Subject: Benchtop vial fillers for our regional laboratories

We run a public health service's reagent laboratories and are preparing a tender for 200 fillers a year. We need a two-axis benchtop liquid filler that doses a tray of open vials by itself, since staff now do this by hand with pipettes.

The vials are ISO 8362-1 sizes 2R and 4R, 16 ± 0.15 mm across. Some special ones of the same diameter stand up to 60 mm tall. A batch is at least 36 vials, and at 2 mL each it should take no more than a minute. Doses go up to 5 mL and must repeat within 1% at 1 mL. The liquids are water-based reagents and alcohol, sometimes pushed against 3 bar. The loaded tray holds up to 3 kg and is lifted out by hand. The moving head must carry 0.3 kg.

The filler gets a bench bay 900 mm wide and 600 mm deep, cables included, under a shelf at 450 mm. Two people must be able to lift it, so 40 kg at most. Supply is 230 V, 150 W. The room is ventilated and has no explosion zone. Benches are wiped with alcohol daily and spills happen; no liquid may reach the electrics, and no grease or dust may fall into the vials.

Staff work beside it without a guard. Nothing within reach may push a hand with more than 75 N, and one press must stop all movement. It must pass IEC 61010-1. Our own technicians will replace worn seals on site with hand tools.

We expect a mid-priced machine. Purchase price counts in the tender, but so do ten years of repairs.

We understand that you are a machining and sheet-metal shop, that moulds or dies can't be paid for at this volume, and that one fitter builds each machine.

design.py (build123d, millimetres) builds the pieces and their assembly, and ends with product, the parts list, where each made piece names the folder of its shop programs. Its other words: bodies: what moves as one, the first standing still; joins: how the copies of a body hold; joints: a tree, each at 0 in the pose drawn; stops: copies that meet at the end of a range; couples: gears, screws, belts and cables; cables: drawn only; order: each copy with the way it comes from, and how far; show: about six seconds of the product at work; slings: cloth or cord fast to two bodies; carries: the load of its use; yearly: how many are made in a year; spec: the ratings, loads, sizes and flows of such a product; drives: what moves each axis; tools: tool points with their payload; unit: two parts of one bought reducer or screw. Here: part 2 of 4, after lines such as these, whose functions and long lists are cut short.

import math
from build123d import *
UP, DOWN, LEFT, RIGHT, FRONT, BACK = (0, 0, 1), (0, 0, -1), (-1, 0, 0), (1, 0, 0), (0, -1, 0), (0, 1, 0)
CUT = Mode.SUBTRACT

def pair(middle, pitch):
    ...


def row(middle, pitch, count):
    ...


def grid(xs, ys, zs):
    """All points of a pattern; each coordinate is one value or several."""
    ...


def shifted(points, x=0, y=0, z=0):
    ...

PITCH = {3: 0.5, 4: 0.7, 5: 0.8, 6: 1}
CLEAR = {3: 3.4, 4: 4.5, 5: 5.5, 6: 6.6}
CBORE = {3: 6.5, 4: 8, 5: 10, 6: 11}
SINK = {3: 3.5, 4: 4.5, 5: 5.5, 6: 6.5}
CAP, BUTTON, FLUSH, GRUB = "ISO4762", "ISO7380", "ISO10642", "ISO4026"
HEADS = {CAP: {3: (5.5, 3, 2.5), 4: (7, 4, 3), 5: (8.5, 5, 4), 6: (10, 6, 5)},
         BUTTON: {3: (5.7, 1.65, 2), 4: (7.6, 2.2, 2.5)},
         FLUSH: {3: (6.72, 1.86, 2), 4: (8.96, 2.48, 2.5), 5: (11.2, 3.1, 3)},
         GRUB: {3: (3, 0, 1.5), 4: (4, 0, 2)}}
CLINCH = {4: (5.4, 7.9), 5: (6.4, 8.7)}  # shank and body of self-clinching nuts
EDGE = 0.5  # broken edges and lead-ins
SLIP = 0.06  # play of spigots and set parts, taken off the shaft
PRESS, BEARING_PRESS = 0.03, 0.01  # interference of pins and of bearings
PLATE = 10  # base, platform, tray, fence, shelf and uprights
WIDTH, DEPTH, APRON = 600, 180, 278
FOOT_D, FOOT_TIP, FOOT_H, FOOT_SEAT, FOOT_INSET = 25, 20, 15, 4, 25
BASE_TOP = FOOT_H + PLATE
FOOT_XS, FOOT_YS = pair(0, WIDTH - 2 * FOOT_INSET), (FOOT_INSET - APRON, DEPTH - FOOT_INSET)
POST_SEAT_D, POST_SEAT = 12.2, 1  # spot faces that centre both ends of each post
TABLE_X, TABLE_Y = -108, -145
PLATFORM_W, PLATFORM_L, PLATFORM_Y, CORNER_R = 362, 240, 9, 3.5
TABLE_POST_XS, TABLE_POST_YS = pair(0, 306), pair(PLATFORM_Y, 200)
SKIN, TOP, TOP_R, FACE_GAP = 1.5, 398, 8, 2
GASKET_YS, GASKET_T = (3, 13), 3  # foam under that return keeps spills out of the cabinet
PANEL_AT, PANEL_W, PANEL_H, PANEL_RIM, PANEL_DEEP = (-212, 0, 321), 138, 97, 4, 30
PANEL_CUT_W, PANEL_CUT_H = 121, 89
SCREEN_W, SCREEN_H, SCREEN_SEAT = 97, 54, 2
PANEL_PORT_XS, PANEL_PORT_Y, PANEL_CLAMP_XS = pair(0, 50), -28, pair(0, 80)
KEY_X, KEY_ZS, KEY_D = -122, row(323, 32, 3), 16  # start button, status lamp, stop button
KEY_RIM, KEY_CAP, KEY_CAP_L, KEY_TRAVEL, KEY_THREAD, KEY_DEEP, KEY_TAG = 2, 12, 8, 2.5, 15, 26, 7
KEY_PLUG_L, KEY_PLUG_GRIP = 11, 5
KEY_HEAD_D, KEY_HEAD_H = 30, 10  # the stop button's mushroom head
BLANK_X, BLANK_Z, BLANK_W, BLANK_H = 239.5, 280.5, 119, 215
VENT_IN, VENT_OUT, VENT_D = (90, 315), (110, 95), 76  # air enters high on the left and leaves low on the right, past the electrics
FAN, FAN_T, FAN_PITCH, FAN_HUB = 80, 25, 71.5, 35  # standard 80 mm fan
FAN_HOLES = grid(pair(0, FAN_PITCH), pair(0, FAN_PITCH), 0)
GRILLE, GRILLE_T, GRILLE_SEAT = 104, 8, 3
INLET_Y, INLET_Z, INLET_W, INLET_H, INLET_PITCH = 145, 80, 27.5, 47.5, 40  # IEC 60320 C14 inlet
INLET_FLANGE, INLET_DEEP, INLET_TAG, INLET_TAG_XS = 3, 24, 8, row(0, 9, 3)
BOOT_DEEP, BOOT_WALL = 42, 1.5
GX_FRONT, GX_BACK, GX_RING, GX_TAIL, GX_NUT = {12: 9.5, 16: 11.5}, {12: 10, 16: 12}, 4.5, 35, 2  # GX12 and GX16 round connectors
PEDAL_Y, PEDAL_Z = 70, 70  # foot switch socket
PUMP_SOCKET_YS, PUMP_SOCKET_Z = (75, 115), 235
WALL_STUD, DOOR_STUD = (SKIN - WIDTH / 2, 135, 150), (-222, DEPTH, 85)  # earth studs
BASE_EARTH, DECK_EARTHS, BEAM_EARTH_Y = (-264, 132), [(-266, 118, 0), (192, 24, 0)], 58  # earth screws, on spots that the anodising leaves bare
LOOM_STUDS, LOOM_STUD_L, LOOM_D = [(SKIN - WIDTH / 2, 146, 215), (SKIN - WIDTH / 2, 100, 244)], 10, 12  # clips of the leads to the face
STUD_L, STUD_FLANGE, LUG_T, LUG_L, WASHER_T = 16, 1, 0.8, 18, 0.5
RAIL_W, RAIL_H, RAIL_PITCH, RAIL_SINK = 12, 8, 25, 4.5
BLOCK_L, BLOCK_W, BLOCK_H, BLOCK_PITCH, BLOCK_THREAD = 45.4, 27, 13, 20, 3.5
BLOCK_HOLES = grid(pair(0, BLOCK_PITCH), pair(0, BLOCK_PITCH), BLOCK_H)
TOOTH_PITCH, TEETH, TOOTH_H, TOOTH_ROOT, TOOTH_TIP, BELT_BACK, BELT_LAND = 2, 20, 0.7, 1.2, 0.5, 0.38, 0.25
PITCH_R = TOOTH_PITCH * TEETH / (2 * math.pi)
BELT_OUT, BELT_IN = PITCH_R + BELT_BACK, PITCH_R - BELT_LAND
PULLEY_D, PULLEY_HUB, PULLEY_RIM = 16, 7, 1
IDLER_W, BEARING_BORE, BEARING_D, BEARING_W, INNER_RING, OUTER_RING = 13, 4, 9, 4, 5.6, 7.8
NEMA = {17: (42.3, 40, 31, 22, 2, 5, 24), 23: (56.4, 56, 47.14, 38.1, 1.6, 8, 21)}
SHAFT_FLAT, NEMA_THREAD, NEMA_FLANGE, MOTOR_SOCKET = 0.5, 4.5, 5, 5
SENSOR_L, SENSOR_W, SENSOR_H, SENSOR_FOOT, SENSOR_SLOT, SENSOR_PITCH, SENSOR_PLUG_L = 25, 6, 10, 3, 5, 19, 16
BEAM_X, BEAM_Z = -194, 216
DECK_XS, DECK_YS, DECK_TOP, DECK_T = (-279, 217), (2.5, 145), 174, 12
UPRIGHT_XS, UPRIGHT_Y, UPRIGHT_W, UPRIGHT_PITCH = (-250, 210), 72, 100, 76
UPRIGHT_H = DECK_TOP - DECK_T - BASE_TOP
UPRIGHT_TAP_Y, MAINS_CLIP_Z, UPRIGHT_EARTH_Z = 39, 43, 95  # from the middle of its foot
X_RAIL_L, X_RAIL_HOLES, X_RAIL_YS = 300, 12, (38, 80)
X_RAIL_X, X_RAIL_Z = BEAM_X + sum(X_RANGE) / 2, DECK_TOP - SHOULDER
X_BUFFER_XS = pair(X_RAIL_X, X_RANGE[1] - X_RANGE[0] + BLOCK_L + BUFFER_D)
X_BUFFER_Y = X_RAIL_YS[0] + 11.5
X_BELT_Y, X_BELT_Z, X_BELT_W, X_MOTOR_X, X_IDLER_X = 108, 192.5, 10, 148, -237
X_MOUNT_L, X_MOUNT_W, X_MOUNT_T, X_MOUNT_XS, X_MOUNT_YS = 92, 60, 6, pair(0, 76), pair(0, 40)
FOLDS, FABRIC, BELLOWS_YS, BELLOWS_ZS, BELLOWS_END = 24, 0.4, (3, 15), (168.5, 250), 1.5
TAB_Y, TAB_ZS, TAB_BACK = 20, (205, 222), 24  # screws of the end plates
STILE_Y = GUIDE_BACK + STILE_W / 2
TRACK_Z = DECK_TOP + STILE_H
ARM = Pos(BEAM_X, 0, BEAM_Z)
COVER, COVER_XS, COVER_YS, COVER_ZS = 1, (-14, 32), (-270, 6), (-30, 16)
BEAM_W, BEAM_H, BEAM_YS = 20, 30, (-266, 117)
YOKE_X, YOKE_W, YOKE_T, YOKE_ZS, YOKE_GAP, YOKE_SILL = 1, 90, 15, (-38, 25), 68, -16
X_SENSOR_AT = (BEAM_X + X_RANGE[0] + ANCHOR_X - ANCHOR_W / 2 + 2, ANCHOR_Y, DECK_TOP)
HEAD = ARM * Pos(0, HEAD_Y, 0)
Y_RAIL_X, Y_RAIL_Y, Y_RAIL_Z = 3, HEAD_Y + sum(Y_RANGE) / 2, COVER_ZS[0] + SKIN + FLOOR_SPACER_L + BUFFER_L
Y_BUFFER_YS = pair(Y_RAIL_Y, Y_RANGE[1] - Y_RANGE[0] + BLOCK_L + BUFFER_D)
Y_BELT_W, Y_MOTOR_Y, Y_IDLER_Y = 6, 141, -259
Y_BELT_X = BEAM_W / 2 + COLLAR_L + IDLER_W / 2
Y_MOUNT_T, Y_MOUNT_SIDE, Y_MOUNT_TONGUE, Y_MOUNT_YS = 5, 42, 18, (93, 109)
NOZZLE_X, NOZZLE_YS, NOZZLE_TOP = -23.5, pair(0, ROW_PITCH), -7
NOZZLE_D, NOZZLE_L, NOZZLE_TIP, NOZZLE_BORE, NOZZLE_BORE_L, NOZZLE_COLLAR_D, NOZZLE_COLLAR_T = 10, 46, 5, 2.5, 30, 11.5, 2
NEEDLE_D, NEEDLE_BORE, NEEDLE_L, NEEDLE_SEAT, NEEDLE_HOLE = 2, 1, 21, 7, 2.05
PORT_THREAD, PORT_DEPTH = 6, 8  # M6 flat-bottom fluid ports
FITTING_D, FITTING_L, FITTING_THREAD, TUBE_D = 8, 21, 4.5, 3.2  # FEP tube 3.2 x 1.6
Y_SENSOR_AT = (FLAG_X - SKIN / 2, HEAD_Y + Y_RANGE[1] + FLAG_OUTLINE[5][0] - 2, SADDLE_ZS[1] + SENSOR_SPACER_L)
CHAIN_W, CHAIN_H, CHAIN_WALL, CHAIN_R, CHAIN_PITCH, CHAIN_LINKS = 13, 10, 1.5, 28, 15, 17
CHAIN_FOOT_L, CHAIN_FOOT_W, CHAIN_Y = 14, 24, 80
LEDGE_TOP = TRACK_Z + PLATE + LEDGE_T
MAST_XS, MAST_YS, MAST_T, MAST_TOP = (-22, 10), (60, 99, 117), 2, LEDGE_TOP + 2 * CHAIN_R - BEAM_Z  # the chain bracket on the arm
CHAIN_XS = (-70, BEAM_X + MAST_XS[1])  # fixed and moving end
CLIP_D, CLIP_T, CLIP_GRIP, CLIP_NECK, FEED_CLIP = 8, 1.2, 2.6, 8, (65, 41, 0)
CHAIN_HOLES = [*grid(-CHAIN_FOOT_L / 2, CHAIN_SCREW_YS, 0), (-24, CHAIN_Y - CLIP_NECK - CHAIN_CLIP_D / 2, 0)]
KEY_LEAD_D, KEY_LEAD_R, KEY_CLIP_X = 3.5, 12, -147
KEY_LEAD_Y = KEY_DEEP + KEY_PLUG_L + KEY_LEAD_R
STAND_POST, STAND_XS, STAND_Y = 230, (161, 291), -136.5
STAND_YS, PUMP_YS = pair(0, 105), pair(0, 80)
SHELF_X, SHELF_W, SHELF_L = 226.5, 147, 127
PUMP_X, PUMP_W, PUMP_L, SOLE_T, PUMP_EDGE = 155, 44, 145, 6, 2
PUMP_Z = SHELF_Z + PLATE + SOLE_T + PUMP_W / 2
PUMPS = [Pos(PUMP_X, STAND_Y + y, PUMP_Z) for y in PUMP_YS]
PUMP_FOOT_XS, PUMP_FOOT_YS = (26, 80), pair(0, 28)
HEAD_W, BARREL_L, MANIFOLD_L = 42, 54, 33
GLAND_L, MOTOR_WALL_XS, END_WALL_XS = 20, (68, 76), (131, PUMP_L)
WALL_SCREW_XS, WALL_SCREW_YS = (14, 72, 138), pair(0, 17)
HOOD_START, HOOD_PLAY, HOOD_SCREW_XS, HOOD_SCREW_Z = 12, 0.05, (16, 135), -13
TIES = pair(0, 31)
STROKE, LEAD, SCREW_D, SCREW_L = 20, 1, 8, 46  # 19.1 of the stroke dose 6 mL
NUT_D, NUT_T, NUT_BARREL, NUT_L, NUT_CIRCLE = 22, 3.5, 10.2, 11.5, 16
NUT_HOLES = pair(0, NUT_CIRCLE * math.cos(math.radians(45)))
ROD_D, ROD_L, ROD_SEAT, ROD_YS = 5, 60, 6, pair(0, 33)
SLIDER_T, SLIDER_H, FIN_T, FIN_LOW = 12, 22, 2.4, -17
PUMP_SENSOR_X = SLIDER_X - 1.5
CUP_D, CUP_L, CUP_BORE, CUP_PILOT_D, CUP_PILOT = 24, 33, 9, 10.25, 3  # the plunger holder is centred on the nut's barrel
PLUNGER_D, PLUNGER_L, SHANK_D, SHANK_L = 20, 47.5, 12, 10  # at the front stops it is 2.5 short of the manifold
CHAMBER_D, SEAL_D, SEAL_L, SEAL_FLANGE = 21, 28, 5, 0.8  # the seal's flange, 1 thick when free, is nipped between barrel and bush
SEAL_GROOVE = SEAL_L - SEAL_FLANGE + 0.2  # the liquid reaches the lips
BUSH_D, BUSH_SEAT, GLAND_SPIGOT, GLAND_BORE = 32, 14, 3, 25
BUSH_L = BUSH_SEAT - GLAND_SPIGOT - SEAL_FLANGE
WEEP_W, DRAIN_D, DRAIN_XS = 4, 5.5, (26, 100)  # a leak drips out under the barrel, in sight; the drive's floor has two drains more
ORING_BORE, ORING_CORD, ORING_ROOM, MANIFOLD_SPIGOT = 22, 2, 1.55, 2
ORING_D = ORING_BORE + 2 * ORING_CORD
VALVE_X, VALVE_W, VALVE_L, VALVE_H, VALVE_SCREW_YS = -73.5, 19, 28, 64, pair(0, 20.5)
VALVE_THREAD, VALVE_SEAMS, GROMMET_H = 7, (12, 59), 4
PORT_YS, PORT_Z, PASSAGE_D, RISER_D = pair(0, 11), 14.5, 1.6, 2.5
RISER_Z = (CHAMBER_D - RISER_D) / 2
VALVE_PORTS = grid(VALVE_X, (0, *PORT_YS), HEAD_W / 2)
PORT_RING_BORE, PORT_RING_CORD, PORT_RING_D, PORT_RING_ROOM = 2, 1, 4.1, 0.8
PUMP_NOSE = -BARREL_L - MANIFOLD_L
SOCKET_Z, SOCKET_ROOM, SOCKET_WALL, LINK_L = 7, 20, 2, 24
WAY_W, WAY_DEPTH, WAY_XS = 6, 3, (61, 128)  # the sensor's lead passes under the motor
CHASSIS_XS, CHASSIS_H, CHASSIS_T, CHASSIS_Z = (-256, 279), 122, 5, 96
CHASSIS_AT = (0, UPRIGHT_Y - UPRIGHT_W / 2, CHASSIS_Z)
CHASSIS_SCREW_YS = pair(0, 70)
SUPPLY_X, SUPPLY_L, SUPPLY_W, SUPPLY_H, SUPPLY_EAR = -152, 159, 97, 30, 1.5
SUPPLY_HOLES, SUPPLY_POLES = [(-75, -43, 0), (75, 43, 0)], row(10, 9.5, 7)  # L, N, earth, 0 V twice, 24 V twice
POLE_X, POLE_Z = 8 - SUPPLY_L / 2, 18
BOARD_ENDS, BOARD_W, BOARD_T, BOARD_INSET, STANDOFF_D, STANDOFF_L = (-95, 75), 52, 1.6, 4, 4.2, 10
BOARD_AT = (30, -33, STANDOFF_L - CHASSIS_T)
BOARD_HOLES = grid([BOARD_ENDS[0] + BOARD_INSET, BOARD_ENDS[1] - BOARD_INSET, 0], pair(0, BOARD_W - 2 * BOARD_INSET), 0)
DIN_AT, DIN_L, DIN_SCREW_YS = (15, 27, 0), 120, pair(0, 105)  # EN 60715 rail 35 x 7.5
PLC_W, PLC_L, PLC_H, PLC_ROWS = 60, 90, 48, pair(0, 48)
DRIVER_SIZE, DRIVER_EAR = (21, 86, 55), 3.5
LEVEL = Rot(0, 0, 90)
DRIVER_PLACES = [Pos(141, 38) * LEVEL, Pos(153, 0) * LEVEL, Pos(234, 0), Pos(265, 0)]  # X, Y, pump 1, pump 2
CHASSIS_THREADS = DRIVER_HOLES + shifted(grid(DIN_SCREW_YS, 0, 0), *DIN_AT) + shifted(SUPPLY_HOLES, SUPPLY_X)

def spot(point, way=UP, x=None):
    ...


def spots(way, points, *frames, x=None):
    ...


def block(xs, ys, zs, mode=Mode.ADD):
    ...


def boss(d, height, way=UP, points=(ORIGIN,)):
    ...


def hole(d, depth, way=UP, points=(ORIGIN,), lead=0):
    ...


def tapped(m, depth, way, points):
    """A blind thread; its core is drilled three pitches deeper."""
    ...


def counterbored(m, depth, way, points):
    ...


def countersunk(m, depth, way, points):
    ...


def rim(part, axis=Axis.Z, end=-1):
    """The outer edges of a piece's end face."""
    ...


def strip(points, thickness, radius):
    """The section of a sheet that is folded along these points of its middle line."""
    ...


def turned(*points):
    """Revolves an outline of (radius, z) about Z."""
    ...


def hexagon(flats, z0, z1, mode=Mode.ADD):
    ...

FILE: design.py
def make_nozzle():
    r, tip, collar = (NOZZLE_D - SLIP) / 2, NOZZLE_TIP / 2, NOZZLE_COLLAR_D / 2
    with BuildPart() as nozzle:  # with its set screw slack it hangs by the collar
        turned((0, -NOZZLE_L), (tip, -NOZZLE_L), (r, r - tip - NOZZLE_L), (r, -NOZZLE_COLLAR_T), (collar, -NOZZLE_COLLAR_T), (collar, -EDGE), (collar - EDGE, 0), (0, 0))
        hole(6, PORT_THREAD)
        hole(6 - PITCH[6], PORT_DEPTH)
        hole(NOZZLE_BORE, NOZZLE_BORE_L)
        hole(NEEDLE_HOLE, NOZZLE_L)
    return nozzle.part


def make_needle():
    with BuildPart() as needle:
        boss(NEEDLE_D, NEEDLE_L, DOWN)
        hole(NEEDLE_BORE, NEEDLE_L)
    return needle.part


# ---- Pump
def make_pump_shelf():
    with BuildPart() as shelf:
        with BuildSketch():
            RectangleRounded(SHELF_W, SHELF_L, 2)
        extrude(amount=PLATE)
        counterbored(6, PLATE, UP, shifted(grid(STAND_XS, STAND_YS, PLATE), -SHELF_X))
        hole(POST_SEAT_D, POST_SEAT, DOWN, shifted(grid(STAND_XS, STAND_YS, 0), -SHELF_X))
        for y in PUMP_YS:
            hole(CLEAR[4], PLATE, DOWN, shifted(grid(PUMP_FOOT_XS, PUMP_FOOT_YS, 0), PUMP_X - SHELF_X, y))
            hole(DRAIN_D, PLATE, DOWN, shifted(grid(DRAIN_XS, 0, 0), PUMP_X - SHELF_X, y))
    return shelf.part


def make_pump_base():
    with BuildPart() as sole:
        block((0, PUMP_L), pair(0, PUMP_W), (-SOLE_T, 0))
        with BuildSketch():
            with Locations((sum(WAY_XS) / 2, 0)):
                SlotOverall(WAY_XS[1] - WAY_XS[0], WAY_W)
        extrude(amount=-WAY_DEPTH, mode=CUT)
        countersunk(4, SOLE_T, DOWN, grid(WALL_SCREW_XS, WALL_SCREW_YS, -SOLE_T))
        hole(4, SOLE_T, UP, grid(PUMP_FOOT_XS, PUMP_FOOT_YS, 0))
        hole(3, SOLE_T, UP, grid(PUMP_SENSOR_X, pair(0, SENSOR_PITCH), 0))
        hole(DRAIN_D, SOLE_T, UP, grid(DRAIN_XS, 0, 0))
    return sole.part


def pump_wall(xs, foot_x, hood_x=None):
    """A block that stands on the pump's base, under the cover's bends."""
    with BuildPart() as wall:
        block(xs, pair(0, PUMP_W), pair(0, PUMP_W))
        chamfer(wall.edges().filter_by(Axis.X).group_by(Axis.Z)[-1], PUMP_EDGE)
        tapped(4, 7.1, DOWN, grid(foot_x, WALL_SCREW_YS, -PUMP_W / 2))
        if hood_x:
            tapped(3, 6, FRONT, [(hood_x, -PUMP_W / 2, HOOD_SCREW_Z)])
            tapped(3, 6, BACK, [(hood_x, PUMP_W / 2, HOOD_SCREW_Z)])
    return wall.part


def weep_notch():
    """Runs down from the bush's rear face to the underside of the pump's head."""
    block((-GLAND_SPIGOT, 0), pair(0, WEEP_W), (-HEAD_W / 2, 0), CUT)


def make_gland_block():
    with BuildPart() as gland:
        add(pump_wall((0, GLAND_L), WALL_SCREW_XS[0], HOOD_SCREW_XS[0]))
        boss(BUSH_D - SLIP, GLAND_SPIGOT, LEFT)
        hole(GLAND_BORE, GLAND_L + GLAND_SPIGOT, RIGHT, [(GLAND_L, 0, 0)])
        weep_notch()
        chamfer(rim(gland, Axis.X, 0), EDGE)
        tapped(4, 9, LEFT, grid(0, TIES, TIES))
        hole(ROD_D - PRESS, ROD_SEAT, RIGHT, grid(GLAND_L, ROD_YS, 0))
        hole(ROD_D - 0.2, ROD_SEAT + 1, RIGHT, grid(GLAND_L, ROD_YS, 0))
    return gland.part


def make_motor_wall():
    front, back = MOTOR_WALL_XS
    _, _, pitch, pilot, *_ = NEMA[17]
    with BuildPart() as wall:
        add(pump_wall(MOTOR_WALL_XS, WALL_SCREW_XS[1]))
        hole(pilot + 0.1, back - front, RIGHT, [(back, 0, 0)], lead=EDGE)  # NEMA 17 face
        counterbored(3, back - front, LEFT, grid(front, pair(0, pitch), pair(0, pitch)))
        hole(ROD_D + 0.1, back - front, LEFT, grid(front, ROD_YS, 0))
    return wall.part


def make_end_wall():
    front, back = END_WALL_XS
    with BuildPart() as wall:
        add(pump_wall(END_WALL_XS, WALL_SCREW_XS[2], HOOD_SCREW_XS[1]))
        hole(12.2, back - front, LEFT, [(front, 0, SOCKET_Z)])  # GX12 socket
        hole(SOCKET_ROOM, back - front - SOCKET_WALL, LEFT, [(front, 0, SOCKET_Z)])
    return wall.part


def make_barrel():
    with BuildPart() as barrel:
        block((-BARREL_L, 0), pair(0, HEAD_W), pair(0, HEAD_W))
        chamfer(barrel.edges().filter_by(Axis.X), PUMP_EDGE)
        hole(CHAMBER_D, BARREL_L, RIGHT)
        hole(BUSH_D, BUSH_SEAT, RIGHT, lead=EDGE)
        hole(SEAL_D, SEAL_GROOVE, RIGHT, [(-BUSH_SEAT, 0, 0)], lead=EDGE)
        hole(ORING_D, MANIFOLD_SPIGOT + ORING_ROOM, LEFT, [(-BARREL_L, 0, 0)], lead=EDGE)
        hole(CLEAR[4], BARREL_L, RIGHT, grid(0, TIES, TIES))
        weep_notch()
    return barrel.part


def make_manifold():
    top, face = HEAD_W / 2, MANIFOLD_SPIGOT - BARREL_L
    ports = grid(PUMP_NOSE, PORT_YS, PORT_Z)
    with BuildPart() as manifold:
        block((PUMP_NOSE, -BARREL_L), pair(0, HEAD_W), pair(0, HEAD_W))
        chamfer(manifold.edges().filter_by(Axis.X), PUMP_EDGE)
        boss(ORING_D - 0.2, MANIFOLD_SPIGOT, RIGHT, [(-BARREL_L, 0, 0)])  # presses on the face of the O-ring
        counterbored(4, MANIFOLD_L, LEFT, grid(PUMP_NOSE, TIES, TIES))
        hole(6, PORT_THREAD, LEFT, ports)
        hole(6 - PITCH[6], PORT_DEPTH, LEFT, ports)
        hole(PASSAGE_D, VALVE_X - PUMP_NOSE + 1, LEFT, ports)
        hole(PASSAGE_D, top - PORT_Z + 1, UP, grid(VALVE_X, PORT_YS, top))
        hole(RISER_D, face - VALVE_X + 1.5, RIGHT, [(face, 0, RISER_Z)])  # leaves the chamber at its top, so that air is purged
        hole(PASSAGE_D, top - RISER_Z, UP, [(VALVE_X, 0, top)])
        hole(PORT_RING_D, PORT_RING_ROOM, UP, VALVE_PORTS)
        hole(CLEAR[3], HEAD_W, DOWN, grid(VALVE_X, VALVE_SCREW_YS, -top))
        hole(CBORE[3], 3, DOWN, grid(VALVE_X, VALVE_SCREW_YS, -top))
    return manifold.part


def make_slider():
    with BuildPart() as slider:
        with BuildSketch(Plane.YZ) as outline:
            RectangleRounded(HEAD_W, SLIDER_H, 3)
            Rectangle(FIN_T, -FIN_LOW, align=(Align.CENTER, Align.MAX))  # home flag
            fillet(outline.vertices().filter_by(lambda v: abs(v.X) < FIN_T and v.Y > FIN_LOW + 1), 1.6)
        extrude(amount=-SLIDER_T)
        block((-SLIDER_T, CUP_PILOT - SLIDER_T), pair(0, CUP_D + 1), (FIN_LOW, SLIDER_H / 2), CUT)  # bares the end of the nut
        hole(NUT_BARREL + 0.2, SLIDER_T, RIGHT)
        hole(3.2, SLIDER_T, RIGHT, grid(0, NUT_HOLES, NUT_HOLES))
        hole(ROD_D + 0.2, SLIDER_T, RIGHT, grid(0, ROD_YS, 0))
    return slider.part


def make_plunger_holder():
    with BuildPart() as cup:
        boss(CUP_D, CUP_L)
        chamfer(cup.edges().filter_by(GeomType.CIRCLE), EDGE)
        hole(CUP_BORE, CUP_L, DOWN)
        hole(SHANK_D, SHANK_L + 1, UP, [(0, 0, CUP_L)], lead=EDGE)
        hole(CUP_PILOT_D, CUP_PILOT, DOWN, lead=EDGE)
        tapped(3, 9, DOWN, grid(NUT_HOLES, NUT_HOLES, 0))
    return cup.part


def make_guide_bush():
    with BuildPart() as bush:
        boss(BUSH_D - SLIP, BUSH_L)
        chamfer(rim(bush), EDGE)
        hole(PLUNGER_D + 0.1, BUSH_L, UP, [(0, 0, BUSH_L)], lead=EDGE)
    return bush.part


def make_pump_cover():
    side, low = PUMP_W / 2 + HOOD_PLAY + COVER / 2, -PUMP_W / 2 - SOLE_T + 0.5
    with BuildPart() as hood:
        with BuildSketch(Plane.YZ.offset(HOOD_START)):
            add(strip([(-side, low), (-side, side), (side, side), (side, low)], COVER, PUMP_EDGE))
        extrude(amount=PUMP_L - HOOD_START, dir=RIGHT)
        hole(CLEAR[3] + 0.2, 2 * PUMP_W, FRONT, grid(HOOD_SCREW_XS, -PUMP_W, HOOD_SCREW_Z))
    return hood.part


# ---- Electrics
def make_electrical_plate():
    with BuildPart() as plate:
        block(CHASSIS_XS, pair(0, CHASSIS_H), (-CHASSIS_T, 0))
        fillet(plate.edges().filter_by(Axis.Z), CORNER_R)
        hole(CLEAR[4], CHASSIS_T, UP, grid(UPRIGHT_XS, CHASSIS_SCREW_YS, 0))
        hole(STANDOFF_D, CHASSIS_T, UP, shifted(BOARD_HOLES, *BOARD_AT[:2]))
        hole(3, CHASSIS_T, UP, CHASSIS_THREADS)
    return plate.part


def make_interface_board():
    with BuildPart() as board:
        block(BOARD_ENDS, pair(0, BOARD_W), (0, BOARD_T))
        hole(3.2, BOARD_T, DOWN, BOARD_HOLES)
    return board.part


# ---- Bought parts: fasteners
def screw(standard, m, length):
    d, height, key = HEADS[standard][m]
    r, lead = m / 2, 0.12 * m
    shank = [(0, -length), (r - lead, -length), (r, lead - length)]
    top = height if standard in (CAP, BUTTON) else 0
    with BuildPart() as part:
        if standard == CAP:
            turned(*shank, (r, 0), (d / 2, 0), (d / 2, 0.9 * height), (0.45 * d, height), (0, height))
        elif standard == FLUSH:
            turned(*shank, (r, -height), (d / 2, 0), (0, 0))
        else:
            turned(*shank, (r, 0), (0, 0))
        if standard == BUTTON:
            with BuildSketch(Plane.XZ):
                with BuildLine():
                    Polyline((0.2 * d, height), (0, height), (0, 0), (d / 2, 0), (d / 2, 0.15 * height))
                    RadiusArc((0.2 * d, height), (d / 2, 0.15 * height), 0.45 * d)
                make_face()
            revolve(axis=Axis.Z)
        hexagon(key, top - 0.35 * m, top, CUT)
    return part.part


def nut(m, flats, height):
    with BuildPart() as part:
        hexagon(flats, 0, height)
        hole(m, height, DOWN)
    return part.part


def sleeve(d, bore, length):
    with BuildPart() as part:
        boss(d, length)
        hole(bore, length, DOWN)
    return part.part


def dowel(d, length):
    with BuildPart() as part:
        boss(d, length)
        chamfer(part.edges().filter_by(GeomType.CIRCLE), EDGE)
    return part.part


def clinch_nut(m):
    shank, body = CLINCH[m]
    with BuildPart() as part:
        turned((m / 2, -0.9), (shank / 2, -0.9), (shank / 2, 0), (body / 2, 0), (body / 2, 2), (m / 2, 2))
    return part.part


def weld_stud(length):
    with BuildPart() as part:
        boss(5.5, STUD_FLANGE)
        boss(4, length)
    return part.part


def ring_terminal():
    with BuildPart() as part:
        boss(8, LUG_T)
        block((0, 9), pair(0, 4), (0, LUG_T))
        boss(4, LUG_L - 8, RIGHT, [(8, 0, 1.8)])
        hole(4.3, LUG_T, DOWN)
    return part.part


def toothed_washer():
    with BuildPart() as part:
        with BuildSketch():
            Circle(4)
            with PolarLocations(4, 8):
                Rectangle(2, 1.2, mode=CUT)
        extrude(amount=WASHER_T)
        hole(4.3, WASHER_T, DOWN)
    return part.part


def rubber_foot():
    with BuildPart() as part:
        turned((2.65, 0), (FOOT_D / 2, 0), (FOOT_TIP / 2, -FOOT_H), (5.5, -FOOT_H), (5.5, -FOOT_SEAT), (2.65, -FOOT_SEAT))
        fillet(rim(part, Axis.Z, 0), 2)
    return part.part


def sill_seal():
    """Drawn free: the cabinet's screws squeeze it by a third."""
    with BuildPart() as part:
        block(pair(0, WIDTH), GASKET_YS, (-GASKET_T, 0))
    return part.part


def p_clip(d):
    """The band is drawn shut, with its screw at the origin."""
    reach, r, bend, upper = CLIP_NECK + d / 2, (d + CLIP_T) / 2, 1 + CLIP_T / 2, CLIP_GRIP - CLIP_T / 2
    fall = math.degrees(math.asin((r + CLIP_T / 2 - upper - bend) / (r + bend)))
    with BuildPart() as part:
        with BuildSketch(Plane.XZ):
            with BuildLine():
                Line((-5, CLIP_T / 2), (reach, CLIP_T / 2))
                eye = JernArc((reach, CLIP_T / 2), (1, 0), r, 270 + fall)
                neck = JernArc(eye @ 1, eye % 1, bend, -90 - fall)
                Line(neck @ 1, (-5, upper))
            trace(line_width=CLIP_T)
        extrude(amount=5, both=True)
        hole(4.4, CLIP_GRIP, DOWN)
        fillet(part.edges().filter_by(Axis.Z).group_by(Axis.X)[0], 4)
    return part.part


def chain_line():
    """The drag chain's middle line, seen from the front."""
    (fixed, moving), low = CHAIN_XS, LEDGE_TOP + CHAIN_H / 2
    bend, top = (CHAIN_LINKS * CHAIN_PITCH - math.pi * CHAIN_R + fixed + moving) / 2, low + 2 * CHAIN_R
    with BuildLine() as middle:
        Line((fixed, low), (bend, low))
        ThreePointArc((bend, low), (bend + CHAIN_R, low + CHAIN_R), (bend, top))
        Line((bend, top), (moving, top))
    return middle.wire()


def drag_chain():
    middle, side = chain_line(), Plane.XZ.offset(-CHAIN_Y)
    with BuildPart() as part:
        with BuildSketch(side):
            trace(middle.edges(), CHAIN_H)
        extrude(amount=CHAIN_W / 2, both=True)
        with BuildSketch(side):
            trace(middle.edges(), CHAIN_H - 2 * CHAIN_WALL)
        extrude(amount=CHAIN_W / 2 - CHAIN_WALL, both=True, mode=CUT)
        path = side * middle
        with Locations(*[spot(path @ (k / CHAIN_LINKS), path % (k / CHAIN_LINKS), BACK) for k in range(1, CHAIN_LINKS)]):
            Box(CHAIN_W - 2 * CHAIN_WALL, CHAIN_H + 2, CHAIN_PITCH / 2, mode=CUT)  # between the cross bars
        for x, z in zip(CHAIN_XS, (LEDGE_TOP, LEDGE_TOP + 2 * CHAIN_R)):
            block((x - CHAIN_FOOT_L, x), pair(CHAIN_Y, CHAIN_FOOT_W), (z, z + CHAIN_WALL))
            hole(CLEAR[4], CHAIN_WALL, DOWN, shifted(CHAIN_HOLES[:2], x, 0, z))
    return part.part


def cable_tie():
    with BuildPart() as part:
        boss(2 * TUBE_D + 2.4, 2.5)
        block(pair(0, 4), (TUBE_D, TUBE_D + 4), (-1, 3.5))
        hole(2 * TUBE_D + 0.4, 5, DOWN, [(0, 0, -1)])
    return part.part


# ---- Bought parts: guides and drives
def rail_section(play=0):
    with BuildSketch() as section:
        Rectangle(RAIL_W + 2 * play, RAIL_H + play, align=(Align.CENTER, Align.MIN))
        with Locations(*grid(pair(0, RAIL_W + 2 * play), RAIL_H - 2.5, 0)):
            Rectangle(2, 2 - 2 * play, mode=CUT)  # ball tracks
    return section.sketch


def rail(length, count):
    with BuildPart() as part:
        extrude(Plane.YZ * rail_section(), length / 2, both=True)
        holes = grid(row(0, RAIL_PITCH, count), 0, RAIL_H)
        hole(3.5, RAIL_H, UP, holes)
        hole(6, RAIL_SINK, UP, holes)
    return part.part


def rail_block():
    with BuildPart() as part:
        block(pair(0, 32.4), pair(0, BLOCK_W), (3, BLOCK_H))
        block(pair(0, BLOCK_L), pair(0, BLOCK_W - 1), (3, BLOCK_H - 0.5))  # end caps with wipers
        extrude(Plane.YZ * rail_section(0.05), BLOCK_L, both=True, mode=CUT)
        hole(3, BLOCK_THREAD, UP, BLOCK_HOLES)
    return part.part


def stepper(size, socket_way=FRONT):
    """The face lies at z = 0, the body below it."""
    side, length, pitch, pilot, pilot_h, shaft, _ = NEMA[size]
    corners = grid(pair(0, pitch), pair(0, pitch), 0)
    with BuildPart() as part:
        block(pair(0, side), pair(0, side), (-length, 0))
        chamfer(part.edges().filter_by(Axis.Z), 3)
        with BuildSketch(Plane.XY.offset(-8)):  # the laminations stand back from the end caps
            Rectangle(side, side)
            RectangleRounded(side - 1, side - 1, 9, mode=CUT)
        extrude(amount=17 - length, mode=CUT)
        boss(pilot, pilot_h)
        if size == 23:
            hole(5.1, NEMA_FLANGE, UP, corners)
            with Locations(*grid(pair(0, side), pair(0, side), -NEMA_FLANGE)):
                Box(18, 18, length, align=(Align.CENTER, Align.CENTER, Align.MAX), mode=CUT)
        else:
            hole(3, NEMA_THREAD, UP, corners)
        if socket_way == FRONT:  # keyed six-way socket
            block(pair(0, 16), (-side / 2 - MOTOR_SOCKET, 0), (1 - length, 8 - length))
        else:
            block(pair(0, 16), pair(0, 7), (-length - MOTOR_SOCKET, -length))
        hole((shaft if socket_way == FRONT else SCREW_D) + 0.06, length - 4, UP, [(0, 0, pilot_h)])
    return part.part


def motor_shaft(size):
    _, length, _, _, _, d, reach = NEMA[size]
    with BuildPart() as part:
        boss(d, reach + length - 6.1, DOWN, [(0, 0, reach)])
        chamfer(rim(part), 0.3)
        block((d / 2 - SHAFT_FLAT, d), pair(0, d), (reach - 15, reach), CUT)
    return part.part


def lead_screw():
    with BuildPart() as part:
        boss(SCREW_D, SCREW_L + NEMA[17][1] - 6.1, DOWN, [(0, 0, SCREW_L)])
        chamfer(rim(part), EDGE)
    return part.part


def lead_nut():
    with BuildPart() as part:
        boss(NUT_D, NUT_T)
        boss(NUT_BARREL, NUT_L, DOWN)
        hole(SCREW_D, NUT_T + NUT_L, UP, [(0, 0, NUT_T)])
        hole(3.5, NUT_T, UP, grid(NUT_HOLES, NUT_HOLES, NUT_T))
    return part.part


def toothed_wheel(z, face):
    """GT2 teeth between two rims, from z upward."""
    with BuildSketch(Plane.XY.offset(z + PULLEY_RIM)) as teeth:
        Circle(BELT_IN)
        with PolarLocations(BELT_IN, TEETH):
            Rectangle(2 * TOOTH_H + 0.1, TOOTH_ROOT + 0.1, mode=CUT)
    extrude(teeth.sketch, face)
    boss(PULLEY_D, PULLEY_RIM, UP, grid(0, 0, (z, z + PULLEY_RIM + face)))


def pulley(bore, belt_w):
    with BuildPart() as part:
        boss(PULLEY_D, PULLEY_HUB)
        toothed_wheel(PULLEY_HUB, belt_w + 1)
        hole(bore, PULLEY_HUB + belt_w + 3, DOWN)
        hole(3, PULLEY_D / 2, RIGHT, [(PULLEY_D / 2, 0, PULLEY_HUB / 2)])
        hole(3, PULLEY_D / 2, BACK, [(0, PULLEY_D / 2, PULLEY_HUB / 2)])
    return part.part


def idler():
    with BuildPart() as part:
        toothed_wheel(0, IDLER_W - 2 * PULLEY_RIM)
        hole(OUTER_RING, IDLER_W, DOWN)
        hole(BEARING_D - BEARING_PRESS, BEARING_W, DOWN)
        hole(BEARING_D - BEARING_PRESS, BEARING_W, UP, [(0, 0, IDLER_W)])
    return part.part


def bearing_outer_ring():
    with BuildPart() as part:
        add(sleeve(BEARING_D, INNER_RING + 0.1, BEARING_W))
        hole(OUTER_RING, 0.3, DOWN)
        hole(OUTER_RING, 0.3, UP, [(0, 0, BEARING_W)])
    return part.part


def belt(width, centres):
    """An endless GT2 belt round wheels at x = 0 and x = centres."""
    half = centres + math.pi * PITCH_R

    def on_loop(s, r):
        upper, s = divmod(s % (2 * half), half)
        angle = max(s - centres, 0) / PITCH_R
        x, y = min(s, centres) + r * math.sin(angle), -r * math.cos(angle)
        return (centres - x, -y) if upper else (x, y)

    tooth = [(-TOOTH_ROOT / 2, BELT_IN), (-TOOTH_TIP / 2, BELT_IN - TOOTH_H), (TOOTH_TIP / 2, BELT_IN - TOOTH_H), (TOOTH_ROOT / 2, BELT_IN)]
    with BuildPart() as part:
        with BuildSketch():
            with Locations((centres / 2, 0)):
                SlotCenterToCenter(centres, 2 * BELT_OUT)
            Polygon(*[on_loop(k * TOOTH_PITCH + u, r) for k in range(round(2 * half / TOOTH_PITCH)) for u, r in tooth], align=None, mode=CUT)
        extrude(amount=width / 2, both=True)
    return part.part


def bellows(left, right):
    (front, back), (low, top) = BELLOWS_YS, BELLOWS_ZS
    step = (right - left - 2 * BELLOWS_END) / (2 * FOLDS)
    crease = FABRIC * (back - front) / (step + FABRIC)
    pleats = [(left + BELLOWS_END + k * step, front if k % 2 else back - crease) for k in range(2 * FOLDS + 1)]
    with BuildPart() as part:
        with BuildSketch(Plane.XY.offset(low)):
            Polygon(*pleats, *[(x, y + crease) for x, y in reversed(pleats)], align=None)
        extrude(amount=top - low, dir=UP)
        for xs in ((left, left + BELLOWS_END), (right - BELLOWS_END, right)):
            block(xs, BELLOWS_YS, BELLOWS_ZS)
            block(xs, (back, TAB_BACK), (TAB_ZS[0] - 4, TAB_ZS[1] + 4))
        hole(CLEAR[3], right - left, LEFT, grid(left, TAB_Y, TAB_ZS))
    return part.part


def home_sensor():
    with BuildPart() as part:
        with BuildSketch():
            SlotOverall(SENSOR_L, SENSOR_W)
        extrude(amount=SENSOR_FOOT)
        block(pair(0, SENSOR_SLOT + 8), pair(0, SENSOR_W), (0, SENSOR_H))
        block(pair(0, SENSOR_SLOT), pair(0, SENSOR_W), (SENSOR_FOOT, SENSOR_H), CUT)
        hole(3.2, SENSOR_FOOT, DOWN, grid(pair(0, SENSOR_PITCH), 0, 0))
    return part.part


# ---- Bought parts: pump
def plunger():
    with BuildPart() as part:
        turned((0, 0), (PLUNGER_D / 2, 0), (PLUNGER_D / 2, PLUNGER_L - 3), (PLUNGER_D / 2 - 1, PLUNGER_L), (0, PLUNGER_L))  # the taper eases it through the seal
        boss(SHANK_D - SLIP, SHANK_L, DOWN)
    return part.part


def lip_seal():
    """As fitted, with the lips toward the chamber; free, each lip stands out by 0.3."""
    inner, outer, flange = PLUNGER_D / 2, SEAL_D / 2, BUSH_D / 2 - 0.1
    with BuildPart() as part:
        turned((inner, 0), (flange, 0), (flange, SEAL_FLANGE), (outer, SEAL_FLANGE),
               (outer, SEAL_L), (outer - 1, SEAL_L), (outer - 1.2, 1.5), (inner + 1.2, 1.5), (inner + 1, SEAL_L), (inner, SEAL_L))
    return part.part


def valve():
    """Drawn at rest, with the middle port open to the outlet."""
    with BuildPart() as part:
        block(pair(0, VALVE_W), pair(0, VALVE_L), (0, VALVE_H))
        chamfer(part.edges().filter_by(Axis.Z), 1.5)
        chamfer(rim(part), EDGE)
        for z in VALVE_SEAMS:
            with BuildSketch(Plane.XY.offset(z)):
                Rectangle(VALVE_W, VALVE_L)
                RectangleRounded(VALVE_W - 0.8, VALVE_L - 0.8, 3, mode=CUT)
            extrude(amount=0.4, mode=CUT)
        hole(3, VALVE_THREAD, DOWN, grid(0, VALVE_SCREW_YS, 0))
        hole(PASSAGE_D, 5, DOWN, grid(0, (0, *PORT_YS), 0))
        block(pair(0, 2), (PORT_YS[0] - 1, 1), (3.5, 5.5), CUT)
    return part.part


def valve_grommet():
    with BuildPart() as part:
        boss(7, GROMMET_H)
        fillet(rim(part), 2)
    return part.part


def fitting():
    """A flangeless tube nut; the port's face lies at z = 0."""
    bore, ferrule, r = TUBE_D / 2, (6 - PITCH[6]) / 2 - 0.2, FITTING_D / 2
    with BuildPart() as part:
        turned((bore, -PORT_DEPTH), (ferrule, -PORT_DEPTH), (ferrule, -FITTING_THREAD), (3, -FITTING_THREAD), (3, 5), (r, 6), (r, 18), (2.8, 19), (2.6, FITTING_L), (bore, FITTING_L))
        with BuildSketch(Plane.XY.offset(5)):  # finger grip
            with PolarLocations(r + 0.2, 8):
                Circle(0.7)
        extrude(amount=14, mode=CUT)
    return part.part


# ---- Bought parts: electrics. Panel parts have the panel's outer face at z = 0.
def touch_panel():
    with BuildPart() as part:
        with BuildSketch():
            RectangleRounded(PANEL_W, PANEL_H, 3)
        extrude(amount=PANEL_RIM)
        chamfer(rim(part), 1.5)
        with BuildSketch(Plane.XY.offset(PANEL_RIM)):  # front foil
            RectangleRounded(SCREEN_W + 14, PANEL_H - 10, 2)
        extrude(amount=-0.4, mode=CUT)
        block(pair(0, SCREEN_W), pair(0, SCREEN_H), (SCREEN_SEAT, PANEL_RIM), CUT)
        hole(2.5, 1, UP, grid(row(38.5, 8.5, 3), 38, PANEL_RIM))  # power, run and link lights
        block(pair(0, PANEL_CUT_W - 1), pair(0, PANEL_CUT_H - 1), (-PANEL_DEEP, 0))
        with Locations(*grid(PANEL_CLAMP_XS, pair(0, PANEL_CUT_H - 1), -11 - SKIN)):  # seats of the clamps' hooks
            Box(8, 6, 4, mode=CUT)
        with Locations(*grid(PANEL_CLAMP_XS, pair(0, PANEL_CUT_H - 6), -11 - SKIN)):
            Box(10, 1, 4, mode=CUT)
        for x in PANEL_PORT_XS:  # supply terminal and serial socket
            block(pair(x, 20), pair(PANEL_PORT_Y, 10), (-PANEL_DEEP - 6, -PANEL_DEEP))
    return part.part


def touch_screen():
    with BuildPart() as part:
        block(pair(0, SCREEN_W), pair(0, SCREEN_H), (SCREEN_SEAT, PANEL_RIM - 0.6))
    return part.part


def panel_clamp():
    """Hooks into the touch panel's case at y = 0; its screw presses on the sheet at z = 0."""
    with BuildPart() as part:
        block(pair(0, 12), (0, 8), (-16, -6))
        block(pair(0, 8), (-3, 0), pair(-11, 4))
        block(pair(0, 8.8), (-3, -2), pair(-11, 4))
        chamfer(part.edges().filter_by(Axis.Z).group_by(Axis.Y)[0], 0.6)
        block(pair(0, 6), (-3, 2), (-16, -6), CUT)
        boss(4, 22, DOWN, [(0, 5, 0)])
    return part.part


def key_housing():
    with BuildPart() as part:
        turned((0, -KEY_DEEP), (7, -KEY_DEEP), (7, -KEY_THREAD), (KEY_D / 2, -KEY_THREAD), (KEY_D / 2, 0), (9, 0), (9, 0.8), (7.8, KEY_RIM), (0, KEY_RIM))
        hole(KEY_CAP + 0.1, KEY_CAP_L + KEY_TRAVEL, UP, [(0, 0, KEY_RIM)])
        for x in pair(0, 7):
            block(pair(x, 0.8), pair(0, 2.8), (-KEY_DEEP - KEY_TAG, -KEY_DEEP))
        block(pair(0, 2), (3, 6), (-KEY_DEEP - 3, -KEY_DEEP))  # keys the plug
    return part.part


def key_plug():
    with BuildPart() as part:
        boss(KEY_D + 1, KEY_PLUG_L + KEY_PLUG_GRIP, DOWN, [(0, 0, KEY_PLUG_GRIP - KEY_DEEP)])
        chamfer(rim(part, Axis.Z, 0), 1.5)
        add(key_housing(), mode=CUT)
    return part.part


def key_cap(length=KEY_CAP_L):
    with BuildPart() as part:
        boss(KEY_CAP, length, DOWN, [(0, 0, KEY_RIM)])
        fillet(rim(part), 0.8)
    return part.part


def stop_head():
    """A mushroom head on a button's stem; struck, it still clears the rim."""
    low = KEY_RIM + KEY_TRAVEL + EDGE
    with BuildPart() as part:
        boss(KEY_CAP, KEY_CAP_L + KEY_TRAVEL + EDGE, DOWN, [(0, 0, low)])
        boss(KEY_HEAD_D, KEY_HEAD_H, UP, [(0, 0, low)])
        fillet(rim(part), 3)
    return part.part


def gx_socket(d):
    """The flange lies behind the panel at z = 0."""
    with BuildPart() as part:
        turned((0, -GX_BACK[d]), (d / 2 - 2, -GX_BACK[d]), (d / 2 - 2, -6.5), (d / 2, -6.5), (d / 2, -2), (d / 2 + 1.5, -2), (d / 2 + 1.5, 0),
               (d / 2, 0), (d / 2, GX_FRONT[d]), (0, GX_FRONT[d]))
        hole(d - 2.4, GX_FRONT[d] - 1, UP, [(0, 0, GX_FRONT[d])])
        block(pair(0, 1.4), (d / 2 - 2, d / 2 - 1), (0, GX_FRONT[d] - 1))  # key
    return part.part


def gx_plug(d):
    """Drawn plugged into its socket."""
    r, ring = d / 2, d / 2 + 1.5
    with BuildPart() as part:
        turned((0, 1), (r - 1.3, 1), (r - 1.3, GX_FRONT[d]), (r, GX_FRONT[d]), (r, GX_RING), (ring, GX_RING), (ring, 13),
               (r + 0.5, 13), (r + 0.5, 22), (r - 1.5, 27), (r - 1.5, GX_TAIL), (0, GX_TAIL))
        block(pair(0, 1.6), (r - 2.1, r - 1), (0, GX_FRONT[d] - 0.5), CUT)
        with BuildSketch(Plane.XY.offset(GX_RING)):  # knurled ring
            with PolarLocations(ring + 0.1, 16):
                Circle(0.5)
        extrude(amount=13 - GX_RING, mode=CUT)
        block(pair(0, 4), pair(0, d + 2), (GX_TAIL - 6, GX_TAIL - 1))  # cable clamp
    return part.part


def wire_connector(length):
    with BuildPart() as part:
        block(pair(0, length), pair(0, 7), pair(0, 5))
        block((-2, length / 2 - 3), pair(0, 8), pair(0, 6.5))
        block((-7, 3), pair(0, 3), (2, 4.5))  # latch
    return part.part


def mains_inlet():
    with BuildPart() as part:
        with BuildSketch():
            RectangleRounded(INLET_PITCH + 10, INLET_H + 10, 6)
        extrude(amount=INLET_FLANGE)
        block(pair(0, INLET_W - 0.5), pair(0, INLET_H - 0.5), (-INLET_DEEP, 0))
        block(pair(0, 24), (-21, -5), (-14, INLET_FLANGE), CUT)
        for x, y in ((-7, -15), (7, -15), (0, -11)):
            block(pair(x, 2), pair(y, 4), (-14, 0))
        block(pair(0, 22), (-3, 6), (0, INLET_FLANGE + 1))  # fuse drawer
        block(pair(0, 19), (9, 22), (0, INLET_FLANGE + 3))  # rocker, drawn fixed
        for x in INLET_TAG_XS:
            block(pair(x, 0.8), pair(0, 4.8), (-INLET_DEEP - INLET_TAG, -INLET_DEEP))
        countersunk(3, INLET_FLANGE, UP, grid(pair(0, INLET_PITCH), 0, INLET_FLANGE))
    return part.part


def inlet_boot():
    """Covers the inlet's tags, which carry fully insulated, locking receptacles; its lugs lie under the inlet's nuts."""
    with BuildPart() as part:
        block(pair(0, INLET_W + 2 * BOOT_WALL), pair(0, INLET_H + 2 * BOOT_WALL), (-BOOT_DEEP, -SKIN))
        with BuildSketch(Plane.XY.offset(-SKIN)):
            SlotCenterToCenter(INLET_PITCH, 10)
        extrude(amount=-BOOT_WALL)
        block(pair(0, INLET_W), pair(0, INLET_H), (BOOT_WALL - BOOT_DEEP, -SKIN), CUT)
        hole(CLEAR[3], BOOT_WALL, UP, grid(pair(0, INLET_PITCH), 0, -SKIN))
        hole(4.5, BOOT_WALL, DOWN, grid(INLET_TAG_XS, 0, -BOOT_DEEP))
    return part.part


def fan_frame():
    with BuildPart() as part:
        with BuildSketch():
            RectangleRounded(FAN, FAN, 4)
            Circle(VENT_D / 2, mode=CUT)
        extrude(amount=FAN_T)
        with BuildSketch(Plane.XY.offset(FAN_T)):
            Circle(FAN_HUB / 2)
            Rectangle(FAN - 2, 4)
            Rectangle(4, FAN - 2)
        extrude(amount=-3)
        boss(8, FAN_T - 6, DOWN, [(0, 0, FAN_T)])
        hole(CLEAR[4], FAN_T, DOWN, FAN_HOLES)
    return part.part


def fan_rotor():
    with BuildPart() as part:
        boss(FAN_HUB, FAN_T - 5.5, UP, [(0, 0, 2)])
        with PolarLocations(VENT_D / 2 - 12.5, 7):
            with Locations((0, 0, 11.5)):
                Box(20, 20, 1.2, rotation=(50, 0, 0))
        hole(8.1, FAN_T - 5.9, UP, [(0, 0, FAN_T)])
    return part.part


def filter_grille():
    with BuildPart() as part:
        with BuildSketch():
            RectangleRounded(GRILLE, GRILLE, 4)
        extrude(amount=GRILLE_T)
        chamfer(rim(part), 2)
        with Locations(*grid(0, row(0, 8, 9), GRILLE_T / 2)):
            Box(60, 4, 3 * GRILLE_T, rotation=(30, 0, 0), mode=CUT)  # louvres; the mat behind them is left out
        hole(CLEAR[4], GRILLE_T, DOWN, FAN_HOLES)
        hole(CBORE[4] + 0.5, GRILLE_T - GRILLE_SEAT, UP, shifted(FAN_HOLES, z=GRILLE_T))
    return part.part

def power_supply():
    left = -SUPPLY_L / 2
    with BuildPart() as part:
        block(pair(0, SUPPLY_L), pair(0, SUPPLY_W), (0, SUPPLY_H))
        block((left, left + 16), pair(0, SUPPLY_W), (8, SUPPLY_H), CUT)
        block((left + 2, left + 14), (SUPPLY_POLES[0] - 5, SUPPLY_POLES[-1] + 5), (8, POLE_Z + 4))
        hole(7, 4, UP, grid(POLE_X, SUPPLY_POLES, POLE_Z + 4))  # shrouded screw terminals
        with Locations(*grid(row(10, 10, 12), 0, SUPPLY_H)):
            Box(4, SUPPLY_W - 20, 2, mode=CUT)  # vents
        for x, y, _ in SUPPLY_HOLES:  # two open corners take the screws from the terminals' side
            block(pair(x, 10), pair(y, 12), (SUPPLY_EAR, SUPPLY_H), CUT)
        hole(CLEAR[3], SUPPLY_EAR, DOWN, SUPPLY_HOLES)
    return part.part


def stepper_driver(size):
    width, length, height = size
    with BuildPart() as part:
        block(pair(0, width), pair(0, length), (0, DRIVER_EAR))
        block(pair(0, width), pair(0, length - 16), (0, height - 10))
        with Locations(*grid(width / 2, row(0, 8, (length - 24) // 8), height / 2 + DRIVER_EAR)):
            Box(width / 2, 4, height, mode=CUT)  # cooling fins
        for y in pair(0, length / 2 - 6):  # plug-in terminals: power and motor in front, signals behind
            block((-9, 3), pair(y, length / 2 - 14), (height - 10, height))
        hole(CLEAR[3], DRIVER_EAR, DOWN, grid(0, pair(0, length - 8), 0))
    return part.part


def din_rail():
    with BuildPart() as part:
        with BuildSketch(Plane.XZ):
            add(strip([(-17.5, 7), (-13, 7), (-13, 0.5), (13, 0.5), (13, 7), (17.5, 7)], 1, 0.5))
        extrude(amount=DIN_L / 2, both=True)
        hole(CLEAR[3], 1, DOWN, grid(0, DIN_SCREW_YS, 0))
    return part.part


def controller():
    with BuildPart() as part:
        block(pair(0, PLC_W), pair(0, PLC_L), (4, PLC_H - 14))
        block(pair(0, PLC_W - 24), pair(0, PLC_L), (4, PLC_H))
        block(pair(0, 35.1), pair(0, PLC_L), (6.45, 7.5), CUT)
        with BuildSketch(Plane.XZ):  # catches under the rail's lips
            Polygon((-18, 4), (18, 4), (16.9, 6), (16.9, 7), (-16.9, 7), (-16.9, 6), align=None)
        extrude(amount=PLC_L / 2, both=True, mode=CUT)
        hole(3.5, 3, UP, grid(PLC_ROWS, row(0, 5, 16), PLC_H - 14))
    return part.part


# ---- Places of the units
WALL = WIDTH / 2
UPRIGHTS = spots(UP, grid(UPRIGHT_XS, UPRIGHT_Y, BASE_TOP))
X_MOTOR = Pos(X_MOTOR_X, X_BELT_Y, DECK_TOP)
Y_MOTOR = ARM * spot((BEAM_W / 2, Y_MOTOR_Y, 0), RIGHT)
X_PULLEY = Pos(X_MOTOR_X, X_BELT_Y, X_BELT_Z - PULLEY_HUB - PULLEY_RIM - (X_BELT_W + 1) / 2)
Y_PULLEY = ARM * spot((Y_BELT_X + PULLEY_HUB + PULLEY_RIM + (Y_BELT_W + 1) / 2, Y_MOTOR_Y, 0), LEFT)
X_IDLER = Pos(X_IDLER_X, X_BELT_Y, X_BELT_Z - IDLER_W / 2)
Y_IDLER = ARM * spot((Y_BELT_X - IDLER_W / 2, Y_IDLER_Y, 0), RIGHT)
BEARINGS = spots(UP, grid(0, 0, (0, IDLER_W - BEARING_W)), X_IDLER, Y_IDLER)
X_RAILS = spots(UP, grid(X_RAIL_X, X_RAIL_YS, X_RAIL_Z))
Y_RAIL = ARM * spot((Y_RAIL_X, Y_RAIL_Y, Y_RAIL_Z), DOWN, BACK)
X_BUFFERS = spots(UP, grid(X_BUFFER_XS, X_BUFFER_Y, X_RAIL_Z))
Y_BUFFERS = spots(DOWN, grid(Y_RAIL_X, Y_BUFFER_YS, Y_RAIL_Z), ARM)
X_SENSOR, Y_SENSOR = spot(X_SENSOR_AT, UP, BACK), ARM * Pos(Y_SENSOR_AT)
PUMP_SENSORS = spots(UP, [(PUMP_SENSOR_X, 0, -PUMP_W / 2)], *PUMPS, x=BACK)
SENSOR_HOLES = grid(pair(0, SENSOR_PITCH), 0, SENSOR_FOOT)
X_TENSION, Y_TENSION = spots(UP, grid(X_MOUNT_XS, X_MOUNT_YS, X_MOUNT_T), X_MOTOR), spots(RIGHT, grid(BEAM_W / 2 + Y_MOUNT_T, Y_MOUNT_YS, 0), ARM)
CHAIN_ENDS = [Pos(CHAIN_XS[0], 0, LEDGE_TOP), Pos(CHAIN_XS[1], 0, BEAM_Z + MAST_TOP)]
CHAIN_CLIPS = spots(UP, CHAIN_HOLES[2:], *CHAIN_ENDS, x=BACK)
LEDGE_CLIP = Pos(0, 0, LEDGE_TOP) * spot(FEED_CLIP, UP, BACK)
MAINS_CLIP = spot((UPRIGHT_XS[0] + PLATE / 2, UPRIGHT_Y + UPRIGHT_TAP_Y, BASE_TOP + MAINS_CLIP_Z), RIGHT, UP)
KEY_CLIP = spot((KEY_CLIP_X, STILE_Y, TRACK_Z + PLATE), UP, BACK)
KEY_TIE = spot((KEY_X + KEY_LEAD_D / 2, KEY_LEAD_Y, KEY_ZS[1] - KEY_LEAD_R - 3), UP, LEFT)  # round the leads of lamp and stop button
GUIDE_CLIPS = [LEDGE_CLIP, MAINS_CLIP, KEY_CLIP]
CLIPS = GUIDE_CLIPS + CHAIN_CLIPS
CHASSIS = spot(CHASSIS_AT, BACK)
SUPPLY, BOARD, DIN = CHASSIS * Pos(SUPPLY_X, 0), CHASSIS * Pos(BOARD_AT), CHASSIS * Pos(DIN_AT) * LEVEL
DRIVERS = [CHASSIS * place for place in DRIVER_PLACES]
LOOM_CLIPS = [spot(stud, RIGHT, way) * Pos(0, 0, STUD_FLANGE) for stud, way in zip(LOOM_STUDS, (BACK, UP))]
YOKE_XS = pair(BEAM_X + YOKE_X, YOKE_W)
NOZZLES = spots(UP, grid(NOZZLE_X, NOZZLE_YS, NOZZLE_TOP), HEAD)
PANEL, BLANK = spot(PANEL_AT, FRONT), Pos(BLANK_X, 0, BLANK_Z)
START_KEY, LAMP, STOP_KEY = KEYS = spots(FRONT, grid(KEY_X, 0, KEY_ZS))
INLET = spot((-WALL, INLET_Y, INLET_Z), LEFT)
AIR_IN, AIR_OUT = spot((-WALL, *VENT_IN), LEFT), spot((WALL, *VENT_OUT), RIGHT)
BLOWER = spot((SKIN - WALL, *VENT_IN), RIGHT)
PEDAL_SOCKET = spot((SKIN - WALL, PEDAL_Y, PEDAL_Z), LEFT)
WALL_SOCKETS = spots(RIGHT, grid(WALL - SKIN, PUMP_SOCKET_YS, PUMP_SOCKET_Z))
PUMP_SOCKETS = spots(RIGHT, [(PUMP_L - SOCKET_WALL, 0, SOCKET_Z)], *PUMPS)
PUMP_PORTS = spots(LEFT, grid(PUMP_NOSE, PORT_YS, PORT_Z), *PUMPS)  # outlet and inlet of each pump
NUTS = {3: (5.5, 2.4), 4: (7, 3.2)}  # ISO 4032: across flats, height
STUDS = [spot(WALL_STUD, RIGHT, DOWN), spot(DOOR_STUD, FRONT, DOWN)]
# On the wall: the inlet's earth under a nut of its own, then the wires to axis plate, upright, base, door and supply
WALL_LUGS = [STUDS[0] * Pos(0, 0, STUD_FLANGE),
             *[STUDS[0] * Pos(0, 0, STUD_FLANGE + WASHER_T + NUTS[4][1] + k * LUG_T) * Rot(0, 0, turn) for k, turn in enumerate((-90, -45, 45, 90, 0), 1)]]
DOOR_LUG = STUDS[1] * Pos(0, 0, STUD_FLANGE)
TOP_LUGS = [WALL_LUGS[0], WALL_LUGS[-1], DOOR_LUG]
BASE_LUG, UPRIGHT_LUG, DECK_LUG, CHAIN_LUG, BEAM_LUG = SCREWED_LUGS = [place * Pos(0, 0, WASHER_T) for place in (
    spot((*BASE_EARTH, BASE_TOP), UP, BACK), spot((UPRIGHT_XS[0] - PLATE / 2, UPRIGHT_Y + UPRIGHT_TAP_Y, BASE_TOP + UPRIGHT_EARTH_Z), LEFT, FRONT),
    *[spot(earth, UP, way) for earth, way in zip(shifted(DECK_EARTHS, z=DECK_TOP), (FRONT, BACK))], ARM * spot((0, BEAM_EARTH_Y, BEAM_H / 2), UP, LEFT))]
TABLE_POSTS = shifted(grid(TABLE_POST_XS, TABLE_POST_YS, BASE_TOP), TABLE_X, TABLE_Y)
STAND_POSTS = shifted(grid(STAND_XS, STAND_YS, BASE_TOP), y=STAND_Y)
UPRIGHT_FEET = grid(UPRIGHT_XS, pair(UPRIGHT_Y, UPRIGHT_PITCH), BASE_TOP)
OUTLET_TIE, INLET_TIE = spot((-183, -133, 334), (-1, 0, -1), BACK), spot((174, -42, 336), (4, 0, -1), BACK)
LINKS = [Pos(282, -158, PUMP_Z + PUMP_W / 2 + 4.3), Pos(314, -146, 258) * Rot(0, 35, 0)]  # plugs in the valve leads
SENSOR_PLUGS = [spot((-158, 138, DECK_TOP + 3.5), UP, LEFT), ARM * spot((-36, 106, 42), BACK, DOWN),
                *spots(UP, [(END_WALL_XS[0] - 7, 0, -9)], *PUMPS, x=BACK)]  # on the short leads of the sensors for X, Y and the pumps


def set_screws(pulley_place, shaft, length):
    """One on the shaft's flat, one square to it."""
    return [pulley_place * spot((shaft / 2 - SHAFT_FLAT + length, 0, PULLEY_HUB / 2), RIGHT), pulley_place * spot((0, shaft / 2 + length, PULLEY_HUB / 2), BACK)]


# ---- Screws: standard, thread, length, and the places of their heads
SCREWS = {
    "Foot screw": (CAP, 5, 12, spots(DOWN, grid(FOOT_XS, FOOT_YS, FOOT_H - FOOT_SEAT))),
    "Upright screw, thread lock": (CAP, 6, 16, spots(DOWN, shifted(UPRIGHT_FEET, z=SINK[6] - PLATE))),
    "Axis plate screw, thread lock": (CAP, 6, 16, spots(UP, shifted(UPRIGHT_FEET, z=UPRIGHT_H + DECK_T - SINK[6]))),
    "Platform post screw, thread lock": (CAP, 6, 16, spots(DOWN, shifted(TABLE_POSTS, z=SINK[6] - PLATE))),
